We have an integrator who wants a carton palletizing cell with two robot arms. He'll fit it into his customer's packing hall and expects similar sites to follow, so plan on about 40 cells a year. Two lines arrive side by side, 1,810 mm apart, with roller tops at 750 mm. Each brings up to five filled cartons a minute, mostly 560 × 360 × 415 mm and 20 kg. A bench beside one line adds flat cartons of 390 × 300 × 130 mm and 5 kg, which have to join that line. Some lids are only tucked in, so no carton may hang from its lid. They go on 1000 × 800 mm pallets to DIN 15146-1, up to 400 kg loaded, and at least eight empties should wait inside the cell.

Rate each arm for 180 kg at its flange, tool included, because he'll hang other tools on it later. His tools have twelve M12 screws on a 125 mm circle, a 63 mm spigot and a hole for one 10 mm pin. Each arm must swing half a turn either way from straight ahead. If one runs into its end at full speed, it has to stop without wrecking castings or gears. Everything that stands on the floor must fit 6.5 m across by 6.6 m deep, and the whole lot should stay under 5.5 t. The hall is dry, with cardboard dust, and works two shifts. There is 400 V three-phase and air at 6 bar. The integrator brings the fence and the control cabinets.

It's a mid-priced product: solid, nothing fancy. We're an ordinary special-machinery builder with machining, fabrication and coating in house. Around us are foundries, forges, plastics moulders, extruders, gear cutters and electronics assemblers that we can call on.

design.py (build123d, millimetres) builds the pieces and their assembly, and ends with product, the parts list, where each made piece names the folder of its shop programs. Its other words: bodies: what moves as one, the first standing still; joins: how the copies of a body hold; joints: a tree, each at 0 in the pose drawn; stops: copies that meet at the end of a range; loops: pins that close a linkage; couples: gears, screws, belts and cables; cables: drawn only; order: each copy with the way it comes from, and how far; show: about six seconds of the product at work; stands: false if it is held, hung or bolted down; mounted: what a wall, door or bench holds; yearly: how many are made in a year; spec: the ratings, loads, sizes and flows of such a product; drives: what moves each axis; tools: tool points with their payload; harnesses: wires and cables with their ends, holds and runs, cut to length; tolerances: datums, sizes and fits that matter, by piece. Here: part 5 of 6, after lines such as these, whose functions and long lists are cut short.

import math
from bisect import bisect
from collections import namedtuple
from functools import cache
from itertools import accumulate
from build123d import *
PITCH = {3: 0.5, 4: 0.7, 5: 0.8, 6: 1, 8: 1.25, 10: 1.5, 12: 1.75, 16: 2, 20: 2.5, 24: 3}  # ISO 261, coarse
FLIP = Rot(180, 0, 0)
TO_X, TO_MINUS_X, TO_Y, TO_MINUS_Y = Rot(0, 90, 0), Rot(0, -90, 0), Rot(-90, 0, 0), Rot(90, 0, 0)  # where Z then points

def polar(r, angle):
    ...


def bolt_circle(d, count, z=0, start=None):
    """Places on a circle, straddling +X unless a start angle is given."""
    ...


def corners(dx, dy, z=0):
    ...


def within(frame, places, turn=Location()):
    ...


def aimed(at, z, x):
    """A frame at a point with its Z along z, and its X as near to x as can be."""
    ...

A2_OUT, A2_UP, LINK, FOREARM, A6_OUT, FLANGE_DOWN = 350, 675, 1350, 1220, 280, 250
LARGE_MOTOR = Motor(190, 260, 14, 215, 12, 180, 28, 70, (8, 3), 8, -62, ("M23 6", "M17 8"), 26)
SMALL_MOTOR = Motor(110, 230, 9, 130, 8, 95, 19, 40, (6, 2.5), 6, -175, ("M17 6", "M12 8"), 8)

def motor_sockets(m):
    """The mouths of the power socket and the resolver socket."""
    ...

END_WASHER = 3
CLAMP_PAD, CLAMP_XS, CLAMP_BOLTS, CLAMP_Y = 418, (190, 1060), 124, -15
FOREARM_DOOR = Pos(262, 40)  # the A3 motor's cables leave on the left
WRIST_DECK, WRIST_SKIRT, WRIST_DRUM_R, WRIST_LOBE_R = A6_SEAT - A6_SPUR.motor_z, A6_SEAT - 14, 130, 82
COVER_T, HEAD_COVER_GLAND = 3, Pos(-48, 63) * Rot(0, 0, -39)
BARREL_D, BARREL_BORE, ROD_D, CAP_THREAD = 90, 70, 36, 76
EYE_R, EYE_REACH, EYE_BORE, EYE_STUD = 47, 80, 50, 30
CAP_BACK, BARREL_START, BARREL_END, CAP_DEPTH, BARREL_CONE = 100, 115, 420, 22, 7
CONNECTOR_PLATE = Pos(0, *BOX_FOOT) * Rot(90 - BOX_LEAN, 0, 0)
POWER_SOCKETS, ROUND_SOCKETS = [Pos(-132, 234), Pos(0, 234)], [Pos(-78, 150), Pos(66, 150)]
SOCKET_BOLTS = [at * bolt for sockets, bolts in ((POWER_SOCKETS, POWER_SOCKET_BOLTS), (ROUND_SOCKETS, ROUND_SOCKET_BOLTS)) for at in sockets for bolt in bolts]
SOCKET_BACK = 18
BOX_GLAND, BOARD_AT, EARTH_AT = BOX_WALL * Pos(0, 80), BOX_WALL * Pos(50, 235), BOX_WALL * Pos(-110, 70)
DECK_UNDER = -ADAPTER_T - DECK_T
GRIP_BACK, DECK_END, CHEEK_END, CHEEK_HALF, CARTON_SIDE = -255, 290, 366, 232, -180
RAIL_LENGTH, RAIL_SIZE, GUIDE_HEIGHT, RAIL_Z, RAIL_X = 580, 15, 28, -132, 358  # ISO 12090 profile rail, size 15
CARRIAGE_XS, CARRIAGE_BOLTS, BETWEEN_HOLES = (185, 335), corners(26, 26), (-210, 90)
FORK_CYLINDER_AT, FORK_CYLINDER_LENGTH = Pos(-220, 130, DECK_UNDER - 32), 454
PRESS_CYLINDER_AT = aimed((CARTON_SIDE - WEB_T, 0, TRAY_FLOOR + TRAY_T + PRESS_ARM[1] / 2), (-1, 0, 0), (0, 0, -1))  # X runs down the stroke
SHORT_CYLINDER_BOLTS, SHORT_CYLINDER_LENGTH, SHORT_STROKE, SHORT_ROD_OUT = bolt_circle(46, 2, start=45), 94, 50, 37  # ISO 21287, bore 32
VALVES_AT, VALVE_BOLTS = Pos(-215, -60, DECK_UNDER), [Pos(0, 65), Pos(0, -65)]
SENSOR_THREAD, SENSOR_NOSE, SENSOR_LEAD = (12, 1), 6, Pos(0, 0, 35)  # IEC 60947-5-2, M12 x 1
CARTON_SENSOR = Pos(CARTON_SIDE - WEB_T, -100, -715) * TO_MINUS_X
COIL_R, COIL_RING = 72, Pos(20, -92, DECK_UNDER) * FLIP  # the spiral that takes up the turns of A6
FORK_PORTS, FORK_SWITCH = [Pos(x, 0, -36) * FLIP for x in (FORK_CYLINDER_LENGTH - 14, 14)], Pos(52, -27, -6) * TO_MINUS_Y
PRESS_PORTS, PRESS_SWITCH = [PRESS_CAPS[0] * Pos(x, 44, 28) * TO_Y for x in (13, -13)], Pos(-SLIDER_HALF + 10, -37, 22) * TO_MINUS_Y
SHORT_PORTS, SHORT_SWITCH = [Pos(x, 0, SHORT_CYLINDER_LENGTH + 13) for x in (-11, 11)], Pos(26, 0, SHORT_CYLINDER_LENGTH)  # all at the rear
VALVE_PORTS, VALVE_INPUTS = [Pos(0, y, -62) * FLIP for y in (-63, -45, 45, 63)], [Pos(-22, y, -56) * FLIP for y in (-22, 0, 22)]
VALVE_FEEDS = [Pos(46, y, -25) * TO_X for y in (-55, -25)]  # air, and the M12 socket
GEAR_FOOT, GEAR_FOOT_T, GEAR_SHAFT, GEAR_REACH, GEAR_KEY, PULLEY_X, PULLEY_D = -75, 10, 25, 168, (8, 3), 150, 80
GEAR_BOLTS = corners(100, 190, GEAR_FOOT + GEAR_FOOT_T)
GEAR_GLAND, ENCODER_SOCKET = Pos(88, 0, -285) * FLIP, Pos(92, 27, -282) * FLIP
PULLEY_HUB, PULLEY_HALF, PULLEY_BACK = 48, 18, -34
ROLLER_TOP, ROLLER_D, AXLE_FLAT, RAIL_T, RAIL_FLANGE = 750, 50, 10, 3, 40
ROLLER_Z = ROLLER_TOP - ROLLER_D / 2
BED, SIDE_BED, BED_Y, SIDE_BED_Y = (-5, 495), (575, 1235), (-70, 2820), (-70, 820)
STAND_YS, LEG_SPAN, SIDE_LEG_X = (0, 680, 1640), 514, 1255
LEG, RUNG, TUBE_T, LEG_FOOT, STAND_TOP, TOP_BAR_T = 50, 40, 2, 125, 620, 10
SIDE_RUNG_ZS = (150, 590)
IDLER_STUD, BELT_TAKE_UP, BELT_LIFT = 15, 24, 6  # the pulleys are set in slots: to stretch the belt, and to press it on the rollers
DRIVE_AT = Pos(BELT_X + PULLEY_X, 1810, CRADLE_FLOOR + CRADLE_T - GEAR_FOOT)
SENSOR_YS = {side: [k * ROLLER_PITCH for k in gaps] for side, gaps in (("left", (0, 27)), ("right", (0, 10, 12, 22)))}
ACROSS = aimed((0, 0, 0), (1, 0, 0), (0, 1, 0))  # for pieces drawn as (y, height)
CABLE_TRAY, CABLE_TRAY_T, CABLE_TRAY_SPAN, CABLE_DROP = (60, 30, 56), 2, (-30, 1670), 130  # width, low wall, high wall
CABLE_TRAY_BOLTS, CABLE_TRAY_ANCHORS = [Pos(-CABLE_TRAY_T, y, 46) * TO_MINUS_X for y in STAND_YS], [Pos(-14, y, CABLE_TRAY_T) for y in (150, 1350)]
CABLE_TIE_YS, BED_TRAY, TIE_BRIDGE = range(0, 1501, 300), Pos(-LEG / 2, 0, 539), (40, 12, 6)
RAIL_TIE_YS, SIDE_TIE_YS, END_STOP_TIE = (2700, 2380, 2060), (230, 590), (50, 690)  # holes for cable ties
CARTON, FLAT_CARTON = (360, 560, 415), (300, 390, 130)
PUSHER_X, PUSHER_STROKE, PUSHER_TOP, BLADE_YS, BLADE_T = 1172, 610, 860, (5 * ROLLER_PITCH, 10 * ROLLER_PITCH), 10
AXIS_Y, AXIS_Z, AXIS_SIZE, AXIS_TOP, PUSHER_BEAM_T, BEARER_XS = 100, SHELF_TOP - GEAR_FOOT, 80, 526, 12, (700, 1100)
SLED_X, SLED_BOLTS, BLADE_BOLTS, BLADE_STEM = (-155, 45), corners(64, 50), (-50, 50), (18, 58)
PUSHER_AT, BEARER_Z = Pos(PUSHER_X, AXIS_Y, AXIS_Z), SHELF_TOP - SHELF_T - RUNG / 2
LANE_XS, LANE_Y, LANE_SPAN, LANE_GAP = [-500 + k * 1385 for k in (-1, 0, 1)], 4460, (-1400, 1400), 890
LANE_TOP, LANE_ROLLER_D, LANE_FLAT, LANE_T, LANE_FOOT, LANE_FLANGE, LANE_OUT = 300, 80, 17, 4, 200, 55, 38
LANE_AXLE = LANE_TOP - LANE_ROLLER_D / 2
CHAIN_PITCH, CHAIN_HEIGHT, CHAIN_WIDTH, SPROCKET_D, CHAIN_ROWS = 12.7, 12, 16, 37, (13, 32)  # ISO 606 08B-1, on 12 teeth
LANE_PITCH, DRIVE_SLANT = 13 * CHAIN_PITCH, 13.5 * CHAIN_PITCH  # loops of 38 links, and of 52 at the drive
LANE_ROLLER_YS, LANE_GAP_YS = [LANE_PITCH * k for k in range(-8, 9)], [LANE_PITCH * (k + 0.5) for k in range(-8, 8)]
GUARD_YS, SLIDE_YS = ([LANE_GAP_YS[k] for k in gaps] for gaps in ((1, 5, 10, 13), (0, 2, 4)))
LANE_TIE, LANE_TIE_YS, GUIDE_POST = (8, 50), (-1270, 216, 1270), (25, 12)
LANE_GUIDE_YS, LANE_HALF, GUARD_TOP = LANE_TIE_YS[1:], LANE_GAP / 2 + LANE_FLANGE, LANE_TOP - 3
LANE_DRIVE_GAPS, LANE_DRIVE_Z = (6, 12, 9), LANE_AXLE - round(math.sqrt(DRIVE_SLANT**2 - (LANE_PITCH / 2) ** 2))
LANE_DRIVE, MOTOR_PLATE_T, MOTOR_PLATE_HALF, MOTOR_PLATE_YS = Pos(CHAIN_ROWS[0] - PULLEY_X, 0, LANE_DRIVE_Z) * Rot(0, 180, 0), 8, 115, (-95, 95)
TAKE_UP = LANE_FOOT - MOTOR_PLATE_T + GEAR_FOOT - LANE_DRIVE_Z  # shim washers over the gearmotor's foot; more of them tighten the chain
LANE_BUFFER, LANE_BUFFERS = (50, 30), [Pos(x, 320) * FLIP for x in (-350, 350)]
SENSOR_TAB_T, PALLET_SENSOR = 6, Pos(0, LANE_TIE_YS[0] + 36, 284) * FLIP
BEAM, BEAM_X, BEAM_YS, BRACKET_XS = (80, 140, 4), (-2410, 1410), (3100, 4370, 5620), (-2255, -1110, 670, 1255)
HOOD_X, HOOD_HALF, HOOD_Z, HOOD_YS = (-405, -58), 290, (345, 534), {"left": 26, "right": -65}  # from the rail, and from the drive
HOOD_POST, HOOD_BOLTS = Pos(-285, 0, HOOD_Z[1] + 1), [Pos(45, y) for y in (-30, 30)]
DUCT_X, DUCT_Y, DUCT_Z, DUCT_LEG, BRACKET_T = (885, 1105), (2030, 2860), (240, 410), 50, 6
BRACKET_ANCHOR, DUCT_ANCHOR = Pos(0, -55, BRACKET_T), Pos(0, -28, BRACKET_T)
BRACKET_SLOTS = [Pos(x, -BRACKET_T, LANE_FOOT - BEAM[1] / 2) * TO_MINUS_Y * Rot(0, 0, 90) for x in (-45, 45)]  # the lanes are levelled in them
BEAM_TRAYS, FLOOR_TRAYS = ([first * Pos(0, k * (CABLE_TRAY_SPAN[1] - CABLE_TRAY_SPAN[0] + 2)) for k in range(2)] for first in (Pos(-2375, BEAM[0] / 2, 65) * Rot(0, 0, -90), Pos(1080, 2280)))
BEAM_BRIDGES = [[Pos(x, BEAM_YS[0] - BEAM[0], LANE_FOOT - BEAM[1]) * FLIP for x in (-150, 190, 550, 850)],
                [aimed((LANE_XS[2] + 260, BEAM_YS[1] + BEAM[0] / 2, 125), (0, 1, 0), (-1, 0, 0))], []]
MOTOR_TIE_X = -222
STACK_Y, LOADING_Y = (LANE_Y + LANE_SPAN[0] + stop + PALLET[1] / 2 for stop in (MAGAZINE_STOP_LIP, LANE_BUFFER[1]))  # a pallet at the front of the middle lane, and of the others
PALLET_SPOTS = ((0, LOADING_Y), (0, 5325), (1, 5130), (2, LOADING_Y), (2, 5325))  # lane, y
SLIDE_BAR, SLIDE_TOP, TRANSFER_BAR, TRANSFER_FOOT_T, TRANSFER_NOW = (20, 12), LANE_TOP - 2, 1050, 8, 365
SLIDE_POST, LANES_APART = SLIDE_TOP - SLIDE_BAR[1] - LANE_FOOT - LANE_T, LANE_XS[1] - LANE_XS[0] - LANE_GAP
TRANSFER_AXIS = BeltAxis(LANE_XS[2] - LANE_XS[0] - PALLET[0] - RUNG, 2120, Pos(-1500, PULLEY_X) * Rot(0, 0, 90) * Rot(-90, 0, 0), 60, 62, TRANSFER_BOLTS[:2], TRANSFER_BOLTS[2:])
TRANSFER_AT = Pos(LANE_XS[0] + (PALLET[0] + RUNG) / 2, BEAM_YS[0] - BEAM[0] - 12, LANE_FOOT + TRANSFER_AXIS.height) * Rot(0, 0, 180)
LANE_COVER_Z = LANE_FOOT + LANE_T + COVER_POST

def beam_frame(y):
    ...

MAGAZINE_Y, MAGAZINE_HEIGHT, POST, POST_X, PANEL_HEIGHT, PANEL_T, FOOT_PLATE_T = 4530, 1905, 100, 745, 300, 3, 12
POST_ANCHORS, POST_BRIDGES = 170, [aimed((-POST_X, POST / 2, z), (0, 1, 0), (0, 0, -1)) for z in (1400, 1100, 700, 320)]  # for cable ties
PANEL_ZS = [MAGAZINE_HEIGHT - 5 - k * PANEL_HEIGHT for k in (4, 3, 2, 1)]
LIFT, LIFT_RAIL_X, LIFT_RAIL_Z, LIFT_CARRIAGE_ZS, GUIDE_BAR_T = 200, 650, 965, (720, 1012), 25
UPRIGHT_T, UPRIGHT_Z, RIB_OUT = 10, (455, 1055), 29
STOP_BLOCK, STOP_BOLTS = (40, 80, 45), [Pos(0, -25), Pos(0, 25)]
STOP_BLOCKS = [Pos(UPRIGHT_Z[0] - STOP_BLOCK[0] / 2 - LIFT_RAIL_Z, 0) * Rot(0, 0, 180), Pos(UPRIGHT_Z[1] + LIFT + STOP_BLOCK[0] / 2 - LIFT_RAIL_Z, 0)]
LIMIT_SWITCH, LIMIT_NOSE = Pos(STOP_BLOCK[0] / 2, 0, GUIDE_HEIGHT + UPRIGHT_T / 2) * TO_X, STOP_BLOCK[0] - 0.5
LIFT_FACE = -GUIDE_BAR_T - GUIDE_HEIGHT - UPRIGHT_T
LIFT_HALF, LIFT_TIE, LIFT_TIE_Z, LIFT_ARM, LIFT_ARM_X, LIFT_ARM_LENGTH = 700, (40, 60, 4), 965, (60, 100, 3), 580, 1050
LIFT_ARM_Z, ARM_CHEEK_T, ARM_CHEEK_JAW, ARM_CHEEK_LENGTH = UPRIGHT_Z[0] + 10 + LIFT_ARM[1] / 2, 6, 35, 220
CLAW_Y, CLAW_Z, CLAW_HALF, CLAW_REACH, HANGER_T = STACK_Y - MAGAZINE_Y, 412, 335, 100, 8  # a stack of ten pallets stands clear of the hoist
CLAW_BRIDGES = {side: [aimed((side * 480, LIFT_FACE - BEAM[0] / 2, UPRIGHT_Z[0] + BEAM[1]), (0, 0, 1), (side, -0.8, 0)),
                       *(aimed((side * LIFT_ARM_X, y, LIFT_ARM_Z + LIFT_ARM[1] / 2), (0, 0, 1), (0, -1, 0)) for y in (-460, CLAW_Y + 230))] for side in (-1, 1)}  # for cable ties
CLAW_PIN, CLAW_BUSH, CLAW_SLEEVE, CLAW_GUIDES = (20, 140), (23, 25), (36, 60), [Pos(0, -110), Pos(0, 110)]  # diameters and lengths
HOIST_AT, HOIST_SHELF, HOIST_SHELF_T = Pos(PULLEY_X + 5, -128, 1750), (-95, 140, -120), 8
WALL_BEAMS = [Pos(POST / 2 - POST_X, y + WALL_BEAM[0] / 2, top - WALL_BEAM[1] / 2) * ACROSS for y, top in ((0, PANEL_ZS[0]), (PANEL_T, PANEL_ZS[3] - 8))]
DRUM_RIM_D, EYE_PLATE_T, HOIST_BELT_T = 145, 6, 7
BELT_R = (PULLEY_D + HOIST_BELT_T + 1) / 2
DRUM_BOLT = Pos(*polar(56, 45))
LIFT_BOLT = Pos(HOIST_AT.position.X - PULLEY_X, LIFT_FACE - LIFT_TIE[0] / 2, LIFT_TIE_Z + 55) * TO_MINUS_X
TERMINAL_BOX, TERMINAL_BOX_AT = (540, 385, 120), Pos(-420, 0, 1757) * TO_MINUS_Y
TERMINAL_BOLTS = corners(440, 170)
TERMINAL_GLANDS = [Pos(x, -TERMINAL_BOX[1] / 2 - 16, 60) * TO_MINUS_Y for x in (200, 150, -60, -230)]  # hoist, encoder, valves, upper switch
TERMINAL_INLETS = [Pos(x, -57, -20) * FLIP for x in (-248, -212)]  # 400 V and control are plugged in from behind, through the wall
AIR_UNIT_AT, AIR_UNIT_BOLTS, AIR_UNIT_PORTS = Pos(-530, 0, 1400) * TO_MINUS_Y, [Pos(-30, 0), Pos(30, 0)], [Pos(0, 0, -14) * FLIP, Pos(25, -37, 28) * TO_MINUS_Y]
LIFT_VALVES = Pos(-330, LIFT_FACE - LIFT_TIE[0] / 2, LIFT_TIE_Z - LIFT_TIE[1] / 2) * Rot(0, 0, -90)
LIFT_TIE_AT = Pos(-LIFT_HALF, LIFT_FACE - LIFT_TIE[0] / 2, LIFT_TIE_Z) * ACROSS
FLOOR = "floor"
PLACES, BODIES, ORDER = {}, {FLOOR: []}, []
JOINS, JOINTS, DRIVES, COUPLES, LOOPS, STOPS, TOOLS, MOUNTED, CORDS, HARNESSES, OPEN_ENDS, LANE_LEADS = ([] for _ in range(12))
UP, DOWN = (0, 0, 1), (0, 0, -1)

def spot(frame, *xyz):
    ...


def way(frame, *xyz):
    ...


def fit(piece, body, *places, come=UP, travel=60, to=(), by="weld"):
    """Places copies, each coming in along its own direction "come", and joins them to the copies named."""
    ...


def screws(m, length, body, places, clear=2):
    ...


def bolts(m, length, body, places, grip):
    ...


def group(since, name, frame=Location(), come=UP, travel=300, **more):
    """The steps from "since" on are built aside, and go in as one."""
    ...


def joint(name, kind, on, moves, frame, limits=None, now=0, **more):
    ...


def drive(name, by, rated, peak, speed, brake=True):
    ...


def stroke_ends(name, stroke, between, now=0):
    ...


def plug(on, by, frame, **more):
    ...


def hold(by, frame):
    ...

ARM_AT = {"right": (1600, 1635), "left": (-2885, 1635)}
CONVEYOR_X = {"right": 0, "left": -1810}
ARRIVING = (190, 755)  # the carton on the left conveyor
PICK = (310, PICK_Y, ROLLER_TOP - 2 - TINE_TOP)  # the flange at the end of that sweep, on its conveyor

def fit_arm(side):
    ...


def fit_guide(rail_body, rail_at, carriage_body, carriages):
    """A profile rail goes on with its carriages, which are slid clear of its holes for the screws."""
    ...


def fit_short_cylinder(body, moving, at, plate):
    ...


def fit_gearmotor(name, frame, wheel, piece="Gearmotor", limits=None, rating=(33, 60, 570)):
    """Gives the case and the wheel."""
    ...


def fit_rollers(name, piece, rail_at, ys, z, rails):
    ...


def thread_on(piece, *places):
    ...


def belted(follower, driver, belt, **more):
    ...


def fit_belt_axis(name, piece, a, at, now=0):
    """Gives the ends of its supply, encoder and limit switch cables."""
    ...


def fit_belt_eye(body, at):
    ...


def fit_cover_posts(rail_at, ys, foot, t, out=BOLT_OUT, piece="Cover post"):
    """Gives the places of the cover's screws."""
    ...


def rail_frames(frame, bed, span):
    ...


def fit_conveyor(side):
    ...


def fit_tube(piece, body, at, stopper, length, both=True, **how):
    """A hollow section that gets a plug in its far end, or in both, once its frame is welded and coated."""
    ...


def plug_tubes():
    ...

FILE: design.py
def fit_lane(side, x, gap, bridges):
    """Rails, ties, posts and stops are welded and coated as one, and screwed on the beams."""
    name, start, frame = f"{side} lane", len(ORDER), Pos(x, LANE_Y) * Rot(0, 0, 180 * (side == "right"))
    sides, ends = rail_frames(frame, (-LANE_GAP / 2, LANE_GAP / 2), LANE_SPAN), [Pos(x, LANE_Y) * Rot(0, 0, turn) for turn in (0, 180)]
    rails, station = fit("Lane rail", FLOOR, *sides), sides[0] * Pos(0, LANE_GAP_YS[gap])
    ties, guides = fit("Lane tie", FLOOR, *(Pos(x, LANE_Y + y) for y in LANE_TIE_YS), come=DOWN, to=rails), []
    for at, rail in zip(sides, rails):
        outer = side in HOOD_YS and at is sides[0]
        ys = [y * way(at, 0, 1, 0)[1] for y in (LANE_TIE_YS if outer else LANE_GUIDE_YS)]
        fit("Guide post", FLOOR, *(at * Pos(-LANE_OUT, y, LANE_FOOT + LANE_T) for y in ys), to=[rail])
        guides.append(("Lane cover" if outer else "Lane guide", at, ys))
    for at in ends:
        if side == "middle":
            fit("Magazine stop", FLOOR, at * ACROSS, come=(-1, 0, 0), to=rails)
        else:
            fit("Stop rib", FLOOR, at, to=rails + fit("Lane stop", FLOOR, at * Pos(0, LANE_SPAN[0]) * TO_MINUS_Y, to=rails))
    tabs = [fit("Sensor tab", FLOOR, at, to=[tie])[0] for at, tie in zip(ends, ties[::2])]
    sensors = [plug(fit("Proximity sensor", FLOOR, at * PALLET_SENSOR)[0], "lead", at * PALLET_SENSOR * SENSOR_LEAD) for at in ends]
    if side != "middle":
        fit("Lane buffer", FLOOR, *(at * Pos(0, LANE_SPAN[0]) * TO_MINUS_Y * seat for at in ends for seat in LANE_BUFFERS), travel=12)
    group(start, f"{name} frame")
    screws(8, 12, FLOOR, [Pos(x + edge * (LANE_GAP / 2 + LANE_OUT), y, LANE_FOOT + LANE_T) for edge in (-1, 1) for y in BEAM_YS])

    start, plate, drive_at = len(ORDER), fit("Motor plate", FLOOR, station), station * LANE_DRIVE
    if side in HOOD_YS:
        fit("Hood post", FLOOR, station * Pos(0, HOOD_YS[side]) * HOOD_POST, to=plate)
    fit("Shim washers", FLOOR, *within(drive_at, GEAR_BOLTS, Pos(0, 0, -GEAR_FOOT_T - TAKE_UP)))
    motor, sprocket = fit_gearmotor(name, drive_at, "Drive sprocket")
    screws(8, 25, FLOOR, within(drive_at, GEAR_BOLTS))
    group(start, f"{name} drive", station, (-1, 0, 0), 150)
    screws(8, 12, FLOOR, [station * Pos(-LANE_OUT, y, LANE_FOOT + LANE_T) for y in MOTOR_PLATE_YS])
    wire_lane(side, station, motor, plate[0], rails[0], bridges, zip(ends, sensors, tabs))

    rollers = fit_rollers(name, "Pallet roller", sides[0], LANE_ROLLER_YS, LANE_AXLE, rails)
    chain, others = thread_on("Drive chain", station * Pos(CHAIN_ROWS[0], 0) * ACROSS)[0], [k for k in range(len(LANE_GAP_YS)) if k != gap]
    for roller in rollers[gap:gap + 2]:
        belted(roller, (name, sprocket), chain)
    others.sort(key=lambda k: abs(k - gap))
    for k, chain in zip(others, thread_on("Lane chain", *(sides[0] * Pos(CHAIN_ROWS[(k - gap) % 2], LANE_GAP_YS[k]) * ACROSS for k in others))):
        belted(*rollers[k:k + 2][::1 if k < gap else -1], chain)

    if side == "middle":
        fit("Chain guard", FLOOR, sides[0], travel=150)
        bolts(6, 16, FLOOR, [sides[0] * Pos(-LANE_OUT, y, LANE_FOOT + LANE_T + RAIL_T) for y in GUARD_YS], LANE_T + RAIL_T)
    for piece, at, ys in guides:
        fit(piece, FLOOR, at * Pos(0, (ys[0] + ys[-1]) / 2), travel=150)
        screws(6, 12, FLOOR, [at * Pos(-LANE_OUT, y, LANE_COVER_Z + RAIL_T) for y in ys])
    if side in HOOD_YS:
        start, at = len(ORDER), station * Pos(0, HOOD_YS[side])
        cover = fit("Drive hood", FLOOR, at)
        fit("Hood end", FLOOR, at * Pos(0, -HOOD_HALF) * TO_MINUS_Y, to=cover)
        fit("Hood end", FLOOR, at * Pos(0, HOOD_HALF + 2) * TO_MINUS_Y, come=DOWN, to=cover)
        group(start, f"{side} hood")
        screws(6, 12, FLOOR, within(at * HOOD_POST, HOOD_BOLTS))


def fit_transfer(bridges):
    for x in LANE_XS[1:]:
        middle = Pos(x - (LANE_GAP + LANES_APART) / 2, LANE_Y)
        outs = [side * (LANES_APART / 2 - LANE_OUT) for side in (-1, 1)]
        for out in outs:
            fit_cover_posts(middle, SLIDE_YS, LANE_FOOT, LANE_T, out, "Slide post")
        fit("Slide bar", FLOOR, *(middle * Pos(0, y, SLIDE_TOP) for y in SLIDE_YS))
        screws(6, 14, FLOOR, [middle * Pos(out, y, SLIDE_TOP - 7) for out in outs for y in SLIDE_YS])
    wire_transfer(bridges, *fit_belt_axis("transfer", "Transfer axis", TRANSFER_AXIS, TRANSFER_AT, TRANSFER_NOW))
    start, sled = len(ORDER), TRANSFER_AT * Pos(-TRANSFER_NOW, 0, TRANSFER_AXIS.sled)
    foot = fit("Transfer foot", "transfer", sled)
    fit_tube("Transfer bar", "transfer", sled * Pos(0, 33, TRANSFER_FOOT_T + RUNG / 2) * TO_MINUS_Y, "Bar plug", TRANSFER_BAR, come=(0, 1, 0), to=foot)
    plug_tubes()
    group(start, "transfer bar on its foot", travel=100)
    screws(8, 20, "transfer", within(sled, SLED_BOLTS, Pos(0, 0, TRANSFER_FOOT_T)))


def fit_lanes():
    bridges = []
    for k, ys in enumerate(([BEAM_YS[0] - BEAM[0], BEAM_YS[0]], BEAM_YS[1:2], BEAM_YS[2:]), 1):
        start, beams = len(ORDER), []
        for y in ys:
            beams += fit_tube("Cross beam", FLOOR, beam_frame(y), "Beam plug", BEAM_X[1] - BEAM_X[0], come=(1, 0, 0), to=beams)
        bridges.append(fit("Tie bridge", FLOOR, *BEAM_BRIDGES[k - 1], travel=20, to=beams[:1]))
        plug_tubes()
        brackets = [Pos(x, ys[0] - BEAM[0] / 2) for x in BRACKET_XS]
        slots = [at * slot for at in brackets for slot in BRACKET_SLOTS]
        fit("Rivet nut", FLOOR, *(at * Pos(0, 0, -BRACKET_T) for at in slots), to=beams[:1], by="crimp")
        for n, at in enumerate(brackets, 1):
            aside = len(ORDER)
            MOUNTED.extend(fit("Floor bracket", FLOOR, at))
            fit("Bracket rib", FLOOR, at * Pos(-72, 0) * ACROSS, come=DOWN, to=MOUNTED[-1:])
            group(aside, f"bracket {n} of beam {k}", come=(0, -1, 0), travel=60)
        screws(10, 25, FLOOR, slots)
        group(start, f"cross beam {k}")
        MOUNTED.extend(fit("Bracket anchor", FLOOR, *(at * BRACKET_ANCHOR for at in brackets)))
    for lane in zip(("left", "middle", "right"), LANE_XS, LANE_DRIVE_GAPS):
        fit_lane(*lane, bridges[1])
    fit_transfer(bridges[0])
    start = len(ORDER)
    duct = fit("Cable duct", FLOOR, Location())
    feet = [Pos(DUCT_X[0] + DUCT_LEG / 2, y) * Rot(0, 0, turn) for y, turn in zip(DUCT_Y, (0, 180))]
    for y, come, foot in zip((DUCT_Y[0], DUCT_Y[1] + 4), (UP, DOWN), feet):
        MOUNTED.extend(fit("Duct foot", FLOOR, foot, come=DOWN, to=fit("Duct end", FLOOR, Pos(0, y) * TO_MINUS_Y, come=come, to=duct)))
    group(start, "cable duct")
    MOUNTED.extend(fit("Bracket anchor", FLOOR, *(foot * DUCT_ANCHOR for foot in feet)))

def fit_magazine():
    frame, start, lift = Pos(LANE_XS[1], MAGAZINE_Y), len(ORDER), "magazine lift"
    posts = fit_tube("Magazine post", FLOOR, frame * Pos(-POST_X, 0, FOOT_PLATE_T), "Post plug", MAGAZINE_HEIGHT - FOOT_PLATE_T, False)
    panels = [fit("Wall panel", FLOOR, frame * Pos(0, 0, z), come=(0, 1, 0), to=posts)[0] for z in PANEL_ZS]
    posts += fit_tube("Magazine post", FLOOR, frame * Pos(POST_X, 0, FOOT_PLATE_T), "Post plug", MAGAZINE_HEIGHT - FOOT_PLATE_T, False, come=(1, 0, 0), to=panels)
    beams = [fit("Wall beam", FLOOR, frame * at, come=(1, 0, 0), to=[*posts, panel])[0] for at, panel in zip(WALL_BEAMS, panels[::2])]
    rails = [frame * aimed((side * LIFT_RAIL_X, -GUIDE_BAR_T, LIFT_RAIL_Z), (0, -1, 0), UP) for side in (-1, 1)]
    for side, upright, rail_at in zip((-1, 1), posts, rails):
        MOUNTED.extend(fit("Foot plate", FLOOR, frame * Pos(side * POST_X, 0), come=DOWN, to=[upright]))
        fit("Guide bar", FLOOR, rail_at, to=[upright, beams[0], *panels[:2]])
    shelf = fit("Hoist shelf", FLOOR, frame * HOIST_AT, come=(0, -1, 0), to=panels[2:])
    for x, come in ((HOIST_SHELF[0] - HOIST_SHELF_T, DOWN), (HOIST_SHELF[1], UP)):
        fit("Hoist cheek", FLOOR, frame * HOIST_AT * Pos(x, 0) * ACROSS, come=come, to=shelf + panels[2:])
    bridges = fit("Tie bridge", FLOOR, *within(frame, POST_BRIDGES), to=posts[:1])
    plug_tubes()
    group(start, "magazine wall", travel=400)
    MOUNTED.extend(fit("Post anchor", FLOOR, *within(frame, corners(2 * POST_X, POST_ANCHORS, FOOT_PLATE_T))))
    carriages = [[at * Pos(z - LIFT_RAIL_Z, 0) for z in LIFT_CARRIAGE_ZS] for at in rails]
    for rail_at, pair in zip(rails, carriages):
        fit_guide(FLOOR, rail_at, lift, pair)
    ends = [rail_at * at for rail_at in rails for at in STOP_BLOCKS]
    blocks = fit("Stop block", FLOOR, *ends)
    screws(10, 60, FLOOR, [at * bolt * Pos(0, 0, STOP_BLOCK[2]) for at in ends for bolt in STOP_BOLTS])
    switches = [plug(fit("Limit switch", FLOOR, at * LIMIT_SWITCH, travel=45)[0], "lead", at * LIMIT_SWITCH * SENSOR_LEAD) for at in ends[:2]]

    start = len(ORDER)
    beam = fit_tube("Lift beam", lift, frame * Pos(-LIFT_HALF, LIFT_FACE - BEAM[0] / 2, UPRIGHT_Z[0] + BEAM[1] / 2) * ACROSS, "Beam plug", 2 * LIFT_HALF)
    uprights = fit("Lift upright", lift, *(frame * Pos(side * LIFT_RAIL_X, LIFT_FACE + UPRIGHT_T) * Rot(0, 0, 180) * TO_MINUS_Y for side in (-1, 1)), to=beam)
    tie = fit_tube("Lift tie", lift, frame * LIFT_TIE_AT, "Tie plug", 2 * LIFT_HALF, come=(-1, 0, 0), to=uprights)
    fit("Belt lug", lift, *(frame * LIFT_BOLT * Pos(0, 0, z) for z in (PULLEY_HALF, -PULLEY_HALF - EYE_PLATE_T)), come=(1, 0, 0), to=tie)
    seats, sleeves, arms, ports, tie_on = ({} for _ in range(5))
    for side, upright in zip((-1, 1), uprights):
        root = frame * Pos(side * LIFT_ARM_X, LIFT_FACE - BEAM[0], LIFT_ARM_Z) * TO_MINUS_Y
        arms[side] = fit_tube("Lift arm", lift, root, "Arm plug", LIFT_ARM_LENGTH, False, to=beam)
        flanks = [frame * Pos(side * LIFT_ARM_X + hand * (LIFT_ARM[0] + ARM_CHEEK_T) / 2, LIFT_FACE) * ACROSS for hand in (-1, 1)]
        fit("Arm cheek", lift, *flanks, come=(-1, 0, 0), travel=100, to=arms[side] + beam)
        fit("Lift rib", lift, frame * Pos(side * (LIFT_RAIL_X - RIB_OUT), LIFT_FACE) * ACROSS, come=(-1, 0, 0), travel=100, to=[upright, *beam, *tie])
        tie_on[side] = [fit("Tie bridge", lift, frame * at, to=on)[0] for at, on in zip(CLAW_BRIDGES[side], (beam, arms[side], arms[side]))]
        seats[side] = frame * aimed((side * (LIFT_ARM_X - LIFT_ARM[0] / 2), CLAW_Y, CLAW_Z), (side, 0, 0), UP)
        hanger = fit("Claw hanger", lift, seats[side], come=DOWN, to=arms[side])
        sleeves[side] = fit("Claw sleeve", lift, *within(seats[side], CLAW_GUIDES), to=hanger)
    plug_tubes()
    fit_belt_eye(lift, frame * LIFT_BOLT)
    valves = fit("Claw valves", lift, frame * LIFT_VALVES, come=DOWN)
    screws(8, 75, lift, within(frame * LIFT_VALVES, VALVE_BOLTS, Pos(0, 0, LIFT_TIE[1])))
    for side, claw in ((-1, "left claw"), (1, "right claw")):
        ram_at, end = seats[side], seats[side] * Pos(0, 0, -SHORT_ROD_OUT)
        for sleeve, at in zip(sleeves[side], within(ram_at, CLAW_GUIDES, Pos(0, 0, -HANGER_T))):
            fit("Claw bush", lift, at * Pos(0, 0, CLAW_SLEEVE[1]), at * FLIP, to=[sleeve], by="press")
        ram = fit_short_cylinder(lift, claw, ram_at, HANGER_T)
        ports[side] = [*(plug(ram[0], "fitting", ram_at * port) for port in SHORT_PORTS), plug(ram[0], "lead", ram_at * SHORT_SWITCH)]
        aside = len(ORDER)
        fit("Claw", claw, end)
        fit("Claw pin", claw, *within(end, CLAW_GUIDES))
        screws(10, 20, claw, within(end, CLAW_GUIDES, Pos(0, 0, -6) * FLIP))
        group(aside, f"{claw} with pins", end, DOWN, CLAW_PIN[1])
        screws(8, 20, claw, [end * Pos(0, 0, -6) * FLIP])
        joint(claw, "slide", lift, claw, end * FLIP, (0, SHORT_STROKE))
        drive(claw, ram, 410, 410, 200, brake=False)
        stroke_ends(claw, SHORT_STROKE, ram)
    group(start, "magazine carriage", come=(0, -1, 0), travel=100)
    screws(4, 14, lift, [at * bolt * Pos(0, 0, GUIDE_HEIGHT + UPRIGHT_T) for pair in carriages for at in pair for bolt in CARRIAGE_BOLTS])

    wound = math.radians(BELT_R)
    motor, _ = fit_gearmotor("hoist", frame * HOIST_AT, "Hoist drum", piece="Hoist motor", limits=(0, LIFT / wound), rating=(160, 280, 240))
    screws(8, 20, FLOOR, within(frame * HOIST_AT, GEAR_BOLTS))
    air = fit("Air unit", FLOOR, frame * AIR_UNIT_AT)
    screws(8, 16, FLOOR, within(frame * AIR_UNIT_AT, AIR_UNIT_BOLTS, Pos(0, 0, -PANEL_T) * FLIP))
    box = fit("Terminal box", FLOOR, frame * TERMINAL_BOX_AT)
    screws(8, 16, FLOOR, within(frame * TERMINAL_BOX_AT, TERMINAL_BOLTS, Pos(0, 0, -PANEL_T) * FLIP))
    wire_magazine(frame, bridges, box[0], air[0], motor, switches, valves[0])
    wire_claws(frame, valves[0], tie_on, ports)
    joint(lift, "slide", FLOOR, lift, frame * Pos(0, LIFT_FACE, LIFT_TIE_Z), (0, LIFT))
    STOPS.extend({"joint": lift, "at": at, "between": [uprights[0], stop]} for at, stop in zip((0, LIFT), blocks))
    COUPLES.append({"follows": lift, "drive": "hoist", "ratio": wound, "cable": True})
    for z in (-11, 0, 11):
        drum = frame * HOIST_AT * TO_MINUS_X * Pos(0, 0, PULLEY_X + z)
        CORDS.append({"d": HOIST_BELT_T, "finish": "#2c5a3c rubber", "through": [["hoist", spot(drum * DRUM_BOLT), list(DOWN)], [FLOOR, spot(drum, 0, BELT_R, 0), list(DOWN)],
                                                                                 [lift, spot(frame * LIFT_BOLT, 0, 0, z), list(DOWN)]]})


def fit_floor_trays():
    trays = fit("Cable tray", FLOOR, *FLOOR_TRAYS)
    MOUNTED.extend(trays + fit("Tray anchor", FLOOR, *(tray * at for tray in FLOOR_TRAYS for at in CABLE_TRAY_ANCHORS)))
    return zip(trays, FLOOR_TRAYS)


def fit_beam_trays():
    """They slide in from the left once the magazine is anchored."""
    rows = []
    for y in BEAM_YS:
        places = within(Pos(0, y), BEAM_TRAYS)
        rows.append([(fit("Cable tray", FLOOR, at, come=(0, -1, 0), travel=3500)[0], at) for at in reversed(places)][::-1])
        screws(6, 12, FLOOR, [tray * at for tray in places for at in CABLE_TRAY_BOLTS])
    return rows


def lay(piece, name, on, at, along, travel):
    """A carton or a pallet only lies on rollers or tines, and is taken away along them."""
    fit(piece, name, at)
    joint(name, "slide", on, name, at * along, (0, travel), loose=True)


# ---------------------------------------------------------------- Wiring and air lines; but for the hoses on the arms

POWER_CORES = {"U": "black", "V": "brown", "PE": "green-yellow", "BRAKE+": "red", "BRAKE-": "blue", "W": "grey"}
SIGNAL_COLOURS = ("white", "brown", "green", "yellow", "grey", "pink", "blue", "red", "black", "violet")  # DIN 47100
M12_COLOURS = ("brown", "white", "blue", "black", "grey")  # IEC 61076-2-101
IO_LINK = ("+24V", "VALVES+", "0V", "C/Q", "VALVES-")  # IEC 61131-9 port class B: the valves have their own supply on pins 2 and 5
PLUG_EXITS = {1: (0, 0.7, -0.7), 5: UP, 6: UP}  # of the angled plugs, in their motors' frames
HOSE, THIN_HOSE, ELBOW_HOSE = "conduit 56", "conduit 42", "conduit 36"


def covered(cover, *via):
    return {"via": list(via), "cover": cover}


def behind(socket, by, frame, **more):
    return plug(socket, by, frame * Pos(0, 0, -SOCKET_BACK) * FLIP, **more)


def power_cable(size, d, amps, axis="", first=0):
    """The arms' cables, which have an axis, are made for a twist of 360 degrees a metre each way."""
    brake = f" {min(size, 1):g} mm2"
    return {"kind": f"6x{size} screened {'torsion ' * bool(axis)}robot cable 600 V", "d": d,
            "cores": [[net if net == "PE" else f"{net}{axis}", str(first + pin), str(pin), colour + brake * ("BRAKE" in net), {"PE": 0, "BRAKE+": 1, "BRAKE-": 1}.get(net, amps)]
                      for pin, (net, colour) in enumerate(POWER_CORES.items(), 1)]}


def m12_cable(*nets, first=0):
    return {"kind": f"{len(nets)}x0.25 robot cable", "d": {4: 4.6, 5: 5}[len(nets)], "cores": [[net, str(first + pin), str(pin), M12_COLOURS[pin - 1], 0.2] for pin, net in enumerate(nets, 1)]}


def air_line(d):
    return {"kind": f"PU hose {d}x{d - 2} black", "d": d}


def lead(name, cable, start, end, *via):
    HARNESSES.append({"name": name, "ends": {"from": start, "to": end}, "runs": [["from", *via, "to"]], "cables": [{**cable, "from": "from", "to": "to"}]})


def wire_arm(side, holds, box, valves, motors, motor_at, frames):
    base, column, shoulder, link, elbow, forearm, tip, wrist, hand = frames
    plate, after = base * CONNECTOR_PLATE, box["last"][-1]
    ends = {f"X30-{k}": behind(socket, "screw", plate * at, pitch=5, keyed=f"guide pins and bushes, coding {k}") for k, (socket, at) in enumerate(zip(box["power"], POWER_SOCKETS), 1)}
    ends["air in"] = behind(box["air"][0], "fitting", plate * ROUND_SOCKETS[0])
    ends["air"], ends["valves"] = (plug(valves, by, hand * VALVES_AT * at) for by, at in zip(("fitting", "M12 5"), VALVE_FEEDS))
    # The gripper's 24 V lie on contacts 25 to 29, which are empty in X30-1
    cables = [{**air_line(8), "from": "air in", "to": "air"}, {**m12_cable(*IO_LINK, first=24), "from": "X30-2", "to": "valves"}]
    for n, (k, (housing, *_)) in enumerate(motors.items()):
        m, *rating = (LARGE_MOTOR, 4, 13, 18) if k < 5 else (SMALL_MOTOR, 0.75, 8, 6)
        for name, by, at in zip(("power", "resolver"), m.plugs, motor_sockets(m)):
            ends[f"A{k} {name}"] = plug(housing, by, motor_at[k] * at, keyed="numbered sleeves", **({"exit": way(motor_at[k], *PLUG_EXITS[k])} if k in PLUG_EXITS else {}))
        ends[f"J{k}"] = {"board": box["board"][0], "ref": f"J{k}", "keyed": "numbered sleeves"}
        cables.append({**power_cable(*rating, k, n % 3 * 6), "from": f"X30-{n // 3 + 1}", "to": f"A{k} power"})
        nets = ("EXC", "GND", f"SIN{k}", "MID", f"COS{k}", "MID", f"TEMP{k}", "GND")  # the screen's drain wire is crimped into pin 9, which is earthed to the box
        cables.append({"kind": "8x0.14 screened twisted-pair torsion robot cable", "d": 5.4, "from": f"J{k}", "to": f"A{k} resolver",
                       "cores": [[net, str(pin), str(pin), colour, 0.05] for pin, (net, colour) in enumerate(zip(nets, SIGNAL_COLOURS), 1)]})
    holds["box"] = hold(box["gland"][0], base * BOX_GLAND * Pos(0, 0, 4))
    holds["hose start"] = hold(None, column * aimed((-15, 110, 790), (-0.7, 0.65, -0.25), UP))
    coil = [spot(hand, *polar(COIL_R, 90 - 60 * k), DECK_UNDER - 30 - 5 * k) for k in range(14)]
    runs = [
        ["box", 275, "X30-1"], ["box", 250, "X30-2"], ["box", 235, "air in"],
        *(["box", length, f"J{k}"] for k, length in zip(motors, (185, 185, 195, 205, 225))),
        covered("braid", "box", 1200, spot(base, 90, -80, 70), spot(base, 100, 110, 60), spot(base, -40, 110, 60), spot(base, 0, 0, 180), spot(base, 0, 0, 480), "A1",
                265, spot(column, 30, 40, 760), "hose start"),
        ["A1", 540, spot(column, -20, -60, 760), "A1 power"],
        ["A1", 335, spot(column, -10, -80, 710), "A1 resolver"],
        ["A1", 240, spot(column, 90, 35, 712), "A2 power"],
        ["A1", 235, spot(column, 70, 35, 675), "A2 resolver"],
        covered(HOSE, "hose start", 320, "column 0", 565, spot(column, -470, 90, 510), "column 1", 790, spot(column, -480, -350, 480), spot(column, -200, -420, 385), "column 2",
                660, spot(shoulder, -20, -150, 470), "link 0", 874, "link 1", 882, spot(elbow, -150, -30, 490), spot(forearm, 330, 120, 350), "forearm 0"),
        covered("braid", "forearm 0", 152, "forearm 1"),
        covered(THIN_HOSE, "forearm 1", 441, "forearm 2", 540, spot(tip, 120, 0, 260), "wrist"),
        *(["wrist", length, f"A{k} {name}"] for k, length in ((5, 430), (6, 190)) for name in ("power", "resolver")),
        covered("ties", "wrist", 1450, spot(wrist, A6_OUT, 0, WRIST_DECK), spot(hand, 0, 0, DECK_UNDER), *coil, "gripper"),
        ["gripper", 205, "air"], ["gripper", 168, "valves"],
        covered("braid", "link 0", 1250, spot(link, 370, CLAMP_Y, 400), spot(link, 520, 0, 330), spot(link, 1180, 40, 320), spot(elbow * HEAD_COVER_GLAND, 0, 0, 380), "elbow"),
        covered(ELBOW_HOSE, "elbow", 595, spot(forearm, 185, 135, 450), "forearm in"),
        *(["forearm in", 355, spot(forearm * FOREARM_DOOR, 0, 0, 25), f"A3 {name}"] for name in ("power", "resolver")),
    ]
    HARNESSES.append({"name": f"{side} arm", "after": after, "ends": ends, "holds": holds, "runs": runs, "cables": cables})

    nets = {"+24V": "red", "GND": "blue", "RS485_A": "green", "RS485_B": "yellow"}
    HARNESSES.append({"name": f"{side} data lead", "after": after, "runs": [covered("twisted", "J7", 235, "X31")],
                      "ends": {"J7": {"board": box["board"][0], "ref": "J7"}, "X31": behind(box["data"][0], "solder", plate * ROUND_SOCKETS[1], pitch=4)},
                      "wires": [[net, f"J7.{pin}", f"X31.{pin}", f"AWG22 {colour}", 0.5] for pin, (net, colour) in enumerate(nets.items(), 1)]})
    stud = {"on": box["earth"][0], "by": "ring M8", "at": spot(base * EARTH_AT, 0, 0, 4), "out": way(base, -0.5, 0, 1), "row": way(base * EARTH_AT)}
    HARNESSES.append({"name": f"{side} earth lead", "after": after, "runs": [["stud", 290, "X30"]], "wires": [["PE", "stud.1", "X30.1", "6 mm2 green-yellow"]],
                      "ends": {"stud": stud, "X30": behind(box["power"][0], "ferrule", plate * POWER_SOCKETS[0] * Pos(-8, -54))}})


SWITCH_CABLE, PLUG_LENGTHS = m12_cable("+24V", "OUT2", "0V", "OUT1"), {"M17": 52, "M12": 40, "M8": 30}
ENCODER_CABLE = {"kind": "4x0.25 screened twisted-pair cable", "d": 5.2, "cores": m12_cable("+24V", "A", "0V", "B")["cores"]}
MOTOR_CABLE, COMMON_NETS = power_cable(1.5, 10, 1.2), ("+24V", "0V", "PE")


def onward(frame, x, y):
    """Where a harness enters the floor channel to the cabinet. There are four outlets: at a leg of each of the three beds, and under the cable duct."""
    return {"by": "open", "at": [*spot(frame, x, y, 0)[:2], 6], "out": list(UP)}


def tied(on, frame, at, along):
    return {"tie": on, "at": spot(frame, *at), "along": way(frame, *along)}


def on_bridges(bridges, places, bundle):
    return [tied(bridge, at, (0, 0, TIE_BRIDGE[2] + bundle / 2), (1, 0, 0)) for bridge, at in zip(bridges, places)]


def in_trays(trays, bundle, toward=1):
    return [tied(tray, at, (-CABLE_TRAY[0] / 2, y, CABLE_TRAY_T + bundle / 2), (0, toward, 0)) for tray, at in trays for y in CABLE_TIE_YS][::toward]


def beyond(station, ties):
    """The ties of a straight row that lie ahead of a station, with room to bend in."""
    return [tie for tie in ties if (Vector(tie["at"]) - Vector(station["at"])).dot(Vector(tie["along"])) > 70]


def reach(*stations):
    """The length of an easy curve through ends and holds, in the way that they face."""
    spots = [Vector(s["at"]) + Vector(s.get("out", UP)) * PLUG_LENGTHS.get(s.get("by", "").partition(" ")[0], 0) for s in stations]
    ways = [Vector(s["along"]).normalized() if "along" in s else Vector(s["out"]) * (-1 if k else 1) for k, s in enumerate(stations)]
    spans = zip(spots, ways, spots[1:], ways[1:])
    return round(sum(Edge.make_bezier(a, a + u * (grip := min((b - a).length * (0.45 - 0.2 * u.dot(v)), 150)), b - v * grip, b).length for a, u, b, v in spans)) + 2


def named(stations, station, prefix):
    name = next((name for name, known in stations.items() if known == station), f"{prefix} {len(stations) + 1}")
    stations[name] = station
    return name


def led(name, cable, *stations, unit=""):
    """Adds a cable between two ends to a harness. Ties carry it, and cables that pass the same ties share their runs; the other stations only show the fitter its way."""
    if name not in (harness["name"] for harness in HARNESSES):
        HARNESSES.append({"name": name, "ends": {}, "holds": {}, "runs": [], "cables": []})
    ends, holds, runs, cables = next([harness[key] for key in ("ends", "holds", "runs", "cables")] for harness in HARNESSES if harness["name"] == name)
    fixed = [(k, named(ends, s, "end") if "by" in s else named(holds, s, "tie")) for k, s in enumerate(stations) if "by" in s or "tie" in s]
    for (i, start), (k, end) in zip(fixed, fixed[1:]):
        run = [start, reach(*stations[i:k + 1]), *(loose["at"] for loose in stations[i + 1:k]), end]
        runs += [run] * (run not in runs)
    if unit and "cores" in cable:
        taken = sum(len(other.get("cores", ())) for other in cables)
        cable = {**cable, "cores": [[net if net in COMMON_NETS else f"{unit} {net}", pin, str(taken + int(pin)), *more] for net, pin, _, *more in cable["cores"]]}
    cables.append({**cable, "from": fixed[0][1], "to": fixed[-1][1]})


def passing(frame, at, along):
    return {"at": spot(frame, *at), "along": way(frame, *along)}


def wire_gripper(side, frame, valves, pusher, lifter, sensor, cheek):
    outlets = [plug(valves, "fitting", at) for at in within(frame * VALVES_AT, VALVE_PORTS)]
    inputs = [plug(valves, "M8 4", at, keyed="numbered sleeves") for at in within(frame * VALVES_AT, VALVE_INPUTS)]
    press, fork = frame * PRESS_CYLINDER_AT, frame * FORK_CYLINDER_AT
    ports = [*(plug(lifter, "fitting", press * at) for at in PRESS_PORTS), *(plug(pusher, "fitting", fork * at) for at in FORK_PORTS)]
    ways = [[], [], [passing(frame, (-165, 25, -152), (1, 1, 0)), passing(frame, (150, 125, -165), (1, 0, 0))], [passing(frame, (-210, 66, -160), (0, 1, 0))]]
    for k, (outlet, port, via) in enumerate(zip(outlets, ports, ways), 1):
        led(f"{side} gripper air line {k}", air_line(6), outlet, *via, port)
    ties = [tied(cheek, frame, (GRIP_BACK + 9, 3 - CHEEK_HALF, z), DOWN) for z in (-214, -406, -598)]  # through the cheek's holes
    led(f"{side} carton sensor cable", SWITCH_CABLE, inputs[0], passing(frame, (-246, -155, -165), (0, -1, -0.1)), *ties, passing(frame, (-268, -150, -700), (0, 1, -0.5)),
        plug(sensor, "lead", frame * CARTON_SENSOR * SENSOR_LEAD))
    led(f"{side} hold-down sensor cable", SWITCH_CABLE, inputs[1], passing(frame, (-246, 0, -160), (0, 1, 0)), passing(frame, (-226, 80, -195), (0.4, 0, -1)),
        plug(lifter, "lead", press * PRESS_SWITCH))
    led(f"{side} fork sensor cable", SWITCH_CABLE, inputs[2], passing(frame, (-205, -45, -150), (1, 0, 0)), passing(frame, (-165, 10, -95), (0, 1, 1)),
        plug(pusher, "lead", fork * FORK_SWITCH))


def wire_conveyor(side, frame, barriers, sensor, motor, stop, rail, tray, leg, rung):
    name, y = f"{side} conveyor", STAND_YS[-1]
    along = in_trays([(tray, frame * BED_TRAY)], 12)
    down = [*(tied(leg, frame, (-LEG / 2 - 7, y, z), DOWN) for z in (430, 330)), passing(frame, (-55, y + 20, 200), (0, 0.3, -1)), onward(frame, -20, y + 90)]
    for n, (barrier, at) in enumerate(zip(barriers, SENSOR_YS[side]), 1):
        inlet = passing(frame, (-LEG / 2 - CABLE_TRAY[0], at + 30, 590), (1, 1, -1.2))
        led(name, SWITCH_CABLE, barrier, *([inlet, *beyond(inlet, along)] if at < y else []), *down, unit=f"barrier {n}")
    under = [tied(rail, frame, (BED[0] - RAIL_FLANGE + 3, at, STAND_TOP - 3), (0, -1, 0)) | {"after": sensor["on"]} for at in RAIL_TIE_YS]
    led(name, SWITCH_CABLE, sensor, passing(frame, (200, BED_Y[1] + 80, 735), (-1, 0, -0.5)), tied(stop, frame, (END_STOP_TIE[0], BED_Y[1] + 9, END_STOP_TIE[1]), (-1, 0, 0)),
        passing(frame, (-20, BED_Y[1] + 14, 630), (-0.3, 0, -1)), passing(frame, (-35, BED_Y[1] - 30, 598), (-0.2, -1, 0)), *under, *down, unit="pick sensor")
    led(f"{name} supply", MOTOR_CABLE, plug(motor, "lead", frame * DRIVE_AT * GEAR_GLAND), passing(frame, (245, y + 95, 165), (-0.4, -1, -0.15)),
        tied(rung, frame, (150, y + RUNG / 2 + 6, 160), (-1, 0, 0)), onward(frame, 10, y + 90))


def wire_side_bed(motors, pusher, rail, leg, rung, bearer):
    cable = {"kind": "4x0.5 cable", "d": 5.2, "cores": [[net, str(pin), str(pin), M12_COLOURS[pin - 1], amps] for pin, (net, amps) in enumerate((("+24V", 2), ("RUN", 0.1), ("0V", 2), ("FAULT", 0.1)), 1)]}
    edge, stand = Pos(SIDE_BED[1] + RAIL_FLANGE + 4, 0), Pos(0, STAND_YS[1])
    along = [tied(rail, edge, (0, y, STAND_TOP + 5), (0, 1, 0)) for y in SIDE_TIE_YS]
    down = [*(tied(leg, stand, (SIDE_LEG_X + LEG / 2 + 6, 10, z), DOWN) for z in (500, 420)), onward(stand, SIDE_LEG_X + 15, 90)]
    for n, (axle, y) in enumerate(motors, 1):
        bow = passing(edge, (9, y + 5, ROLLER_Z - 50), DOWN)
        led("side bed", cable, plug(axle, "lead", Pos(SIDE_BED[1] + 9, y, ROLLER_Z) * TO_X), bow, *beyond(bow, along), *down, unit=f"roller {n}")
    (supply, encoder, limits), x = pusher, BEARER_XS[0] - RUNG / 2 - 3
    low = [*(tied(rung, stand, (at, 0, SIDE_RUNG_ZS[0] - RUNG / 2 - 8), (1, 0, 0)) for at in (1000, 1100)), onward(stand, SIDE_LEG_X - 15, 90)]
    led("pusher", MOTOR_CABLE, supply, passing(stand, (890, -240, 75), (0, 1, 0)), *low, unit="motor")
    led("pusher", ENCODER_CABLE, encoder, passing(stand, (865, -250, 60), (0, 1, 0)), *low, unit="encoder")
    led("pusher", SWITCH_CABLE, limits, passing(stand, (590, -270, 400), (0.5, 1, -0.4)), tied(bearer, stand, (x, -130, BEARER_Z), (0, 1, 0)), passing(stand, (x + 70, -50, 200), (0.6, 0, -1)),
        passing(stand, (x + 190, -35, 115), (1, 0.2, 0)), *low, unit="limits")

def wire_lane(side, station, motor, plate, rail, bridges, sensors):
    for row, (at, sensor, tab) in zip((0, 2), sensors):
        tie = tied(tab, at, (0, LANE_TIE_YS[0] + LANE_TIE[0] / 2 + SENSOR_TAB_T + 3, LANE_FOOT + 4), DOWN) | {"after": sensor["on"]}
        over = passing(Pos(at.position.X, BEAM_YS[row] + BEAM[0] / 2), (15, 42, 118), (0.6, -0.4, -1))
        LANE_LEADS.append((f"{side} {'rear' if row else 'front'} sensor", SWITCH_CABLE, row, sensor, tie, over))
    hand, (x, _, z) = 1 if side == "left" else -1, (LANE_DRIVE * GEAR_GLAND).position
    y = hand * (MOTOR_PLATE_HALF + 6)
    via = [passing(station, (x - 25, y / 2, z + 75), (-0.3, hand, 0)), passing(station, (x - 60, 1.1 * y, z - 20), DOWN), tied(plate, station, (MOTOR_TIE_X, y, LANE_FOOT - 4), (1, 0, 0))]
    if side == "middle":
        via += [passing(station, (-80, -230, 160), (0.2, -1, 0)), *(tied(rail, station, (-LANE_FLANGE - 6, hole - 3 * LANE_PITCH, LANE_FOOT), (0, -1, 0)) for hole in MOTOR_PLATE_YS[::-1])]
    else:
        via.append(passing(station, (-100, hand * 220, 140), (1, hand * 0.3, -0.3)))  # round the beam's end
    if side == "right":
        via += [*on_bridges(bridges, BEAM_BRIDGES[1], 10), passing(Pos(LANE_XS[2], BEAM_YS[1] + BEAM[0] / 2), (175, 15, 62), (-0.3, -0.2, -1))]
    LANE_LEADS.append((f"{side} lane", MOTOR_CABLE, 1, plug(motor, "lead", station * LANE_DRIVE * GEAR_GLAND), *via))


def wire_transfer(bridges, supply, encoder, limits):
    under, beam = on_bridges(bridges, BEAM_BRIDGES[0], 16), Pos(0, BEAM_YS[0] - BEAM[0])
    for unit, cable, end, bow in (("transfer", MOTOR_CABLE, supply, passing(beam, (-340, -110, 110), (0, 1, -1))), ("transfer encoder", ENCODER_CABLE, encoder, passing(beam, (-360, -120, 90), (0, 1, -1))),
                                  ("transfer limits", SWITCH_CABLE, limits, passing(beam, (385, -130, 130), (0.2, 0.3, -1)))):
        LANE_LEADS.append((unit, cable, None, end, bow, *beyond(bow, under)))


def wire_lanes(floor, rows):
    """Each lead joins the tray behind its beam, and then the one on the floor."""
    spine, first = in_trays(floor, 0, -1), FLOOR_TRAYS[0] * Pos(-CABLE_TRAY[0] / 2, 0)
    rows = [[tie for tie in in_trays(row, 0) if math.dist((abs(tie["at"][0] - LANE_XS[1]), tie["at"][1]), (POST_X, MAGAZINE_Y)) > 150] for row in rows]  # none between beam and posts
    outlet, routes = [passing(first, (0, -170, 90), (0, -1, 0)), onward(first, 0, -240)], []
    for unit, cable, row, *stations in LANE_LEADS:
        stations += beyond(stations[-1], rows[row]) if row is not None else []
        if stations[-1]["at"][0] < first.position.X:
            stations.append(passing(Pos(first.position.X, stations[-1]["at"][1]), (-45, -25, 46), (1, -0.8, 0)))
        routes.append((unit, cable, stations + beyond(stations[-1], spine) + outlet))
    for tie in sum(rows, spine):
        tie["at"][2] += round(1.2 * math.hypot(*(cable["d"] for _, cable, stations in routes if tie in stations)) / 2 + 0.5, 1)  # the bundle's radius
    for unit, cable, stations in routes:
        led("lanes and magazine", cable, *stations, unit=unit)


def wire_magazine(frame, bridges, box, air, hoist, switches, valves):
    glands, feeds = [plug(box, "lead", at) for at in within(frame * TERMINAL_BOX_AT, TERMINAL_GLANDS)], within(frame * LIFT_VALVES, VALVE_FEEDS)
    inlet, outlet = (plug(air, "fitting", at) for at in within(frame * AIR_UNIT_AT, AIR_UNIT_PORTS))
    nets = (*IO_LINK, "A", "B", "OUT1", "OUT2")
    control = {"kind": "10x0.34 screened twisted-pair cable", "d": 8, "cores": [[net, str(pin), str(pin), colour, 0.5] for pin, (net, colour) in enumerate(zip(nets, SIGNAL_COLOURS), 1)]}
    ends = [*(plug(box, by, at) for by, at in zip(("M17 7", "M12 12"), within(frame * TERMINAL_BOX_AT, TERMINAL_INLETS))), inlet]
    down = on_bridges(bridges, within(frame, POST_BRIDGES), 19)
    foot = [passing(frame, (60 - POST_X, 70, 190), (1, -0.3, -0.7)), passing(frame, (170 - POST_X, -50, 125), (1, -0.8, -0.4))]
    for (unit, cable), end in zip({"hoist": power_cable(1.5, 10, 2), "magazine": control, "air": air_line(8)}.items(), ends):
        bow = passing(Pos(end["at"]), (-25, 85 if end is inlet else 125, -100), (-0.3, 0, -1))
        LANE_LEADS.append((unit, cable, 1, end, bow, *beyond(bow, down), *foot))
    lead("hoist supply", power_cable(1.5, 10, 2), glands[0], plug(hoist, "lead", frame * HOIST_AT * GEAR_GLAND), 840, spot(frame, -120, -25, 1310), spot(frame, 150, -25, 1270))
    lead("hoist encoder cable", ENCODER_CABLE, glands[1], plug(hoist, "M12 4", frame * HOIST_AT * ENCODER_SOCKET), 880, spot(frame, -150, -12, 1290), spot(frame, 160, -12, 1250))
    led("upper limit switch cable", SWITCH_CABLE, switches[1], glands[3])
    LANE_LEADS.append(("lower limit", SWITCH_CABLE, 1, switches[0], passing(frame, (30 - LIFT_RAIL_X, -95, 150), (0.5, 0, -1))))
    lead("claw valve cable", m12_cable(*IO_LINK), glands[2], plug(valves, "M12 5", feeds[1]), 740, spot(frame, -400, -215, 1080))
    lead("claw air supply", air_line(8), outlet, plug(valves, "fitting", feeds[0]), 620, spot(frame, -460, -215, 1040))


def wire_claws(frame, valves, bridges, ports):
    outlets = [plug(valves, "fitting", at) for at in within(frame * LIFT_VALVES, VALVE_PORTS)]
    inputs = [plug(valves, "M8 4", at, keyed="numbered sleeves") for at in within(frame * LIFT_VALVES, VALVE_INPUTS)]
    for side, name, starts in ((-1, "left", [*outlets[:2], inputs[0]]), (1, "right", [*outlets[2:], inputs[2]])):
        ends = {f"valve {k}": end for k, end in enumerate(starts)} | {f"port {k}": end for k, end in enumerate(ports[side])}
        holds = dict(zip(("beam", "root", "tip"), on_bridges(bridges[side], within(frame, CLAW_BRIDGES[side]), 12)))
        beside = passing(frame, (side * 525, -260, UPRIGHT_Z[0] + BEAM[1] + 3), (side * 0.2, -1, -0.1))
        bow = passing(frame, (side * 725, CLAW_Y + 60, CLAW_Z + 70), (0, -1, -1))
        runs = [["beam", reach(holds["beam"], beside, holds["root"]), beside["at"], "root", reach(holds["root"], holds["tip"]), "tip"],
                *([f"valve {k}", reach(end, holds["beam"]) + 10, "beam"] for k, end in enumerate(starts)),
                *(["tip", reach(holds["tip"], bow, end), bow["at"], f"port {k}"] for k, end in enumerate(ports[side]))]
        HARNESSES.append({"name": f"{name} claw lines", "ends": ends, "holds": holds, "runs": runs,
                          "cables": [{**cable, "from": f"valve {k}", "to": f"port {k}"} for k, cable in enumerate((air_line(6), air_line(6), SWITCH_CABLE))]})


# ---------------------------------------------------------------- The cell

floor_trays = fit_floor_trays()
fit_lanes()
fit_magazine()
wire_lanes(floor_trays, fit_beam_trays())
for conveyor_side in CONVEYOR_X:
    fit_conveyor(conveyor_side)
for count, (lane, pallet_y) in enumerate(PALLET_SPOTS, 1):
    leaving = (TO_MINUS_Y, pallet_y - STACK_Y) if lane == 1 else (Location(), 100)  # the middle one runs into the magazine
    lay("Pallet", f"pallet {count}", FLOOR, Pos(LANE_XS[lane], pallet_y, LANE_TOP), *leaving)
lay("Flat carton", "flat carton", "pusher", Pos(PUSHER_X - 69.5 - FLAT_CARTON[0] / 2, 435, ROLLER_TOP), Location(), 200)
lay("Carton", "arriving carton", FLOOR, Pos(CONVEYOR_X["left"], 0) * Pos(*ARRIVING, ROLLER_TOP), TO_Y, PICK[1] - ARRIVING[1])
lay("Carton", "picked carton", "right gripper", Pos(*PICK[:2], ROLLER_TOP), TO_X, 370)
for arm_side in ARM_AT:
    fit_arm(arm_side)

# ================================================================ Bill of materials

ORANGE, GREY, BLACK, SILVER = "#ff6a13 paint", "#5e6164 paint", "#2e2f31 paint", "aluminium"
STEEL, IRON, CAST_ALUMINIUM, PLATE_ALUMINIUM = "mild steel S235", "ductile iron", "aluminium A356", "aluminium 5052-H32"


def made(material, finish, *names, **more):
    return {name: {"folder": name.lower().replace(" ", "_"), "material": material, "finish": finish, **more} for name in names}


def bought(name, material, finish, grams, *threads, **more):
    return {"bought": name, "material": material, "finish": finish, "grams": round(grams), **({"threads": list(threads)} if threads else {}), **more}


def thread(m, depth, frame=Location(), male=False, pitch=None):
    """A thread that runs down from the frame's origin."""
    return {"male": male, "d": m, "pitch": pitch or PITCH[m], "from": list(frame.position), "to": list((frame * Pos(0, 0, -depth)).position)}


def stud(m, depth, pitch=None):
    return thread(m, depth, male=True, pitch=pitch)


def motor_pieces(size, m, name):
    shares = {"housing": ("aluminium", BLACK, 0.25), "cap": ("aluminium", BLACK, 0.05), "stator": ("copper", "copper", 0.34), "brake": ("steel", "blackened steel", 0.13),
              "resolver": ("steel", "brass", 0.006), "bearing": ("bearing steel", "ground steel", 0.007), "rotor": ("steel", "ground steel", 0.21)}
    pieces = {f"{size} motor {part}": bought(name, material, finish, 1000 * m.kg * share) for part, (material, finish, share) in shares.items()}
    pieces[f"{size} motor rotor"]["threads"] = [thread(m.end_screw, 20, Pos(0, 0, m.reach))]
    return {**pieces, f"{size} motor end washer": bought(f"shaft end washer {m.shaft + 10} x {END_WASHER}", "steel", "zinc steel", 0.8 * m.shaft)}


def reducer_pieces(axis, r, *kg):
    name = f"{'hollow ' if r.bore else ''}cycloidal reducer, {r.d} across, {r.ratio}:1, with main bearings, lip seal and O-rings"
    pieces = {f"{axis} reducer {part}": bought(name, "bearing steel", "blackened steel" if part in ("case", "carrier") else "ground steel", 1000 * mass)
              for part, mass in zip(("case", "carrier", "main bearing", "disc", "crankshaft", "input gear", "seal"), kg)}
    pieces[f"{axis} reducer seal"].update(material="rubber FKM", finish="black rubber")
    pieces[f"{axis} reducer carrier"]["threads"] = [thread(r.hub_bolts.m, 1.75 * r.hub_bolts.m, at) for at in bolt_circle(*r.hub_bolts[:2], r.face)]
    return pieces


GUIDE = "profile rail 15 x 580 with two carriages, 11.4 kN"
FORK_CYLINDER = "air cylinder ISO 15552 32 x 360, cushioned, with rod extension and position sensor, 6 bar"
PRESS_CYLINDER = "guided rodless air cylinder 32 x 320, cushioned, with position sensor, 6 bar"
SHORT_CYLINDER = "compact air cylinder ISO 21287 32 x 50, with position sensor, 6 bar"
GEARMOTOR = "right-angle gear motor 400 V 0.37 kW 95 rpm with brake and thermal protector"
HOIST_MOTOR = "right-angle gear motor 400 V 0.75 kW 40 rpm, shaft 35 for 7 kN overhung, with brake, encoder and thermal protector"


def belt_axis_pieces(piece, a, kg):
    name = f"toothed-belt linear actuator 80, {a.stroke} stroke, with drive head, two limit switches, gear motor 400 V 0.37 kW, brake, encoder and thermal protector"
    return {piece: bought(name, "aluminium", GREY, 1000 * kg), f"{piece} motor": bought(name, "aluminium", BLACK, 11000), f"{piece} shaft": bought(name, "steel", "ground steel", 2000),
            f"{piece} sled": bought(name, "aluminium", SILVER, 1400, *(thread(8, 14, at * Pos(0, 0, a.sled)) for at in SLED_BOLTS))}


def roller_pieces(piece, name, tube, axle):
    return {piece: bought(name, "steel", "zinc steel", tube), f"{piece} axle": bought(name, "steel", "zinc steel", axle)}


def idler_pieces(piece, name, grams):
    return {piece: bought(name, "steel", "blackened steel", grams), f"{piece} stud": bought(name, "steel", "blackened steel", 80, stud(8, IDLER_STUD))}


PIECES = {
    **made(IRON, GREY, "Base"),
    **made(IRON, ORANGE, "Column", "Link arm"),
    **made(CAST_ALUMINIUM, ORANGE, "Forearm", "Wrist housing"),
    **made(STEEL, ORANGE, "Shoulder cover", "Elbow cover", "Wrist cover"),
    **made("case-hardening steel 16MnCr5", "ground steel", "A1 pinion", "A6 pinion"),
    **made("alloy steel 42CrMo4", "blackened steel", "Tool flange", "Balancer pin", "Balancer eye", "Stop pin", "Stop keeper"),
    **made("phosphor bronze", "bronze", "Rod gland", "Gland cover"),
    **made("structural steel S355", GREY, "Stop plate", "Stop lug"),
    **made("structural steel S355", BLACK, "Balancer head"),
    **made("structural steel S355", BLACK, "Balancer barrel", threads=[thread(CAP_THREAD, CAP_DEPTH, Pos(0, 0, BARREL_START) * FLIP, pitch=2)]),
    **made("alloy steel 42CrMo4", "blackened steel", "Balancer cap",
           threads=[thread(24, CAP_BACK - EYE_REACH + EYE_STUD, Pos(0, 0, CAP_BACK), True), thread(CAP_THREAD, CAP_DEPTH - 4, Pos(0, 0, BARREL_START) * FLIP, True, 2)]),
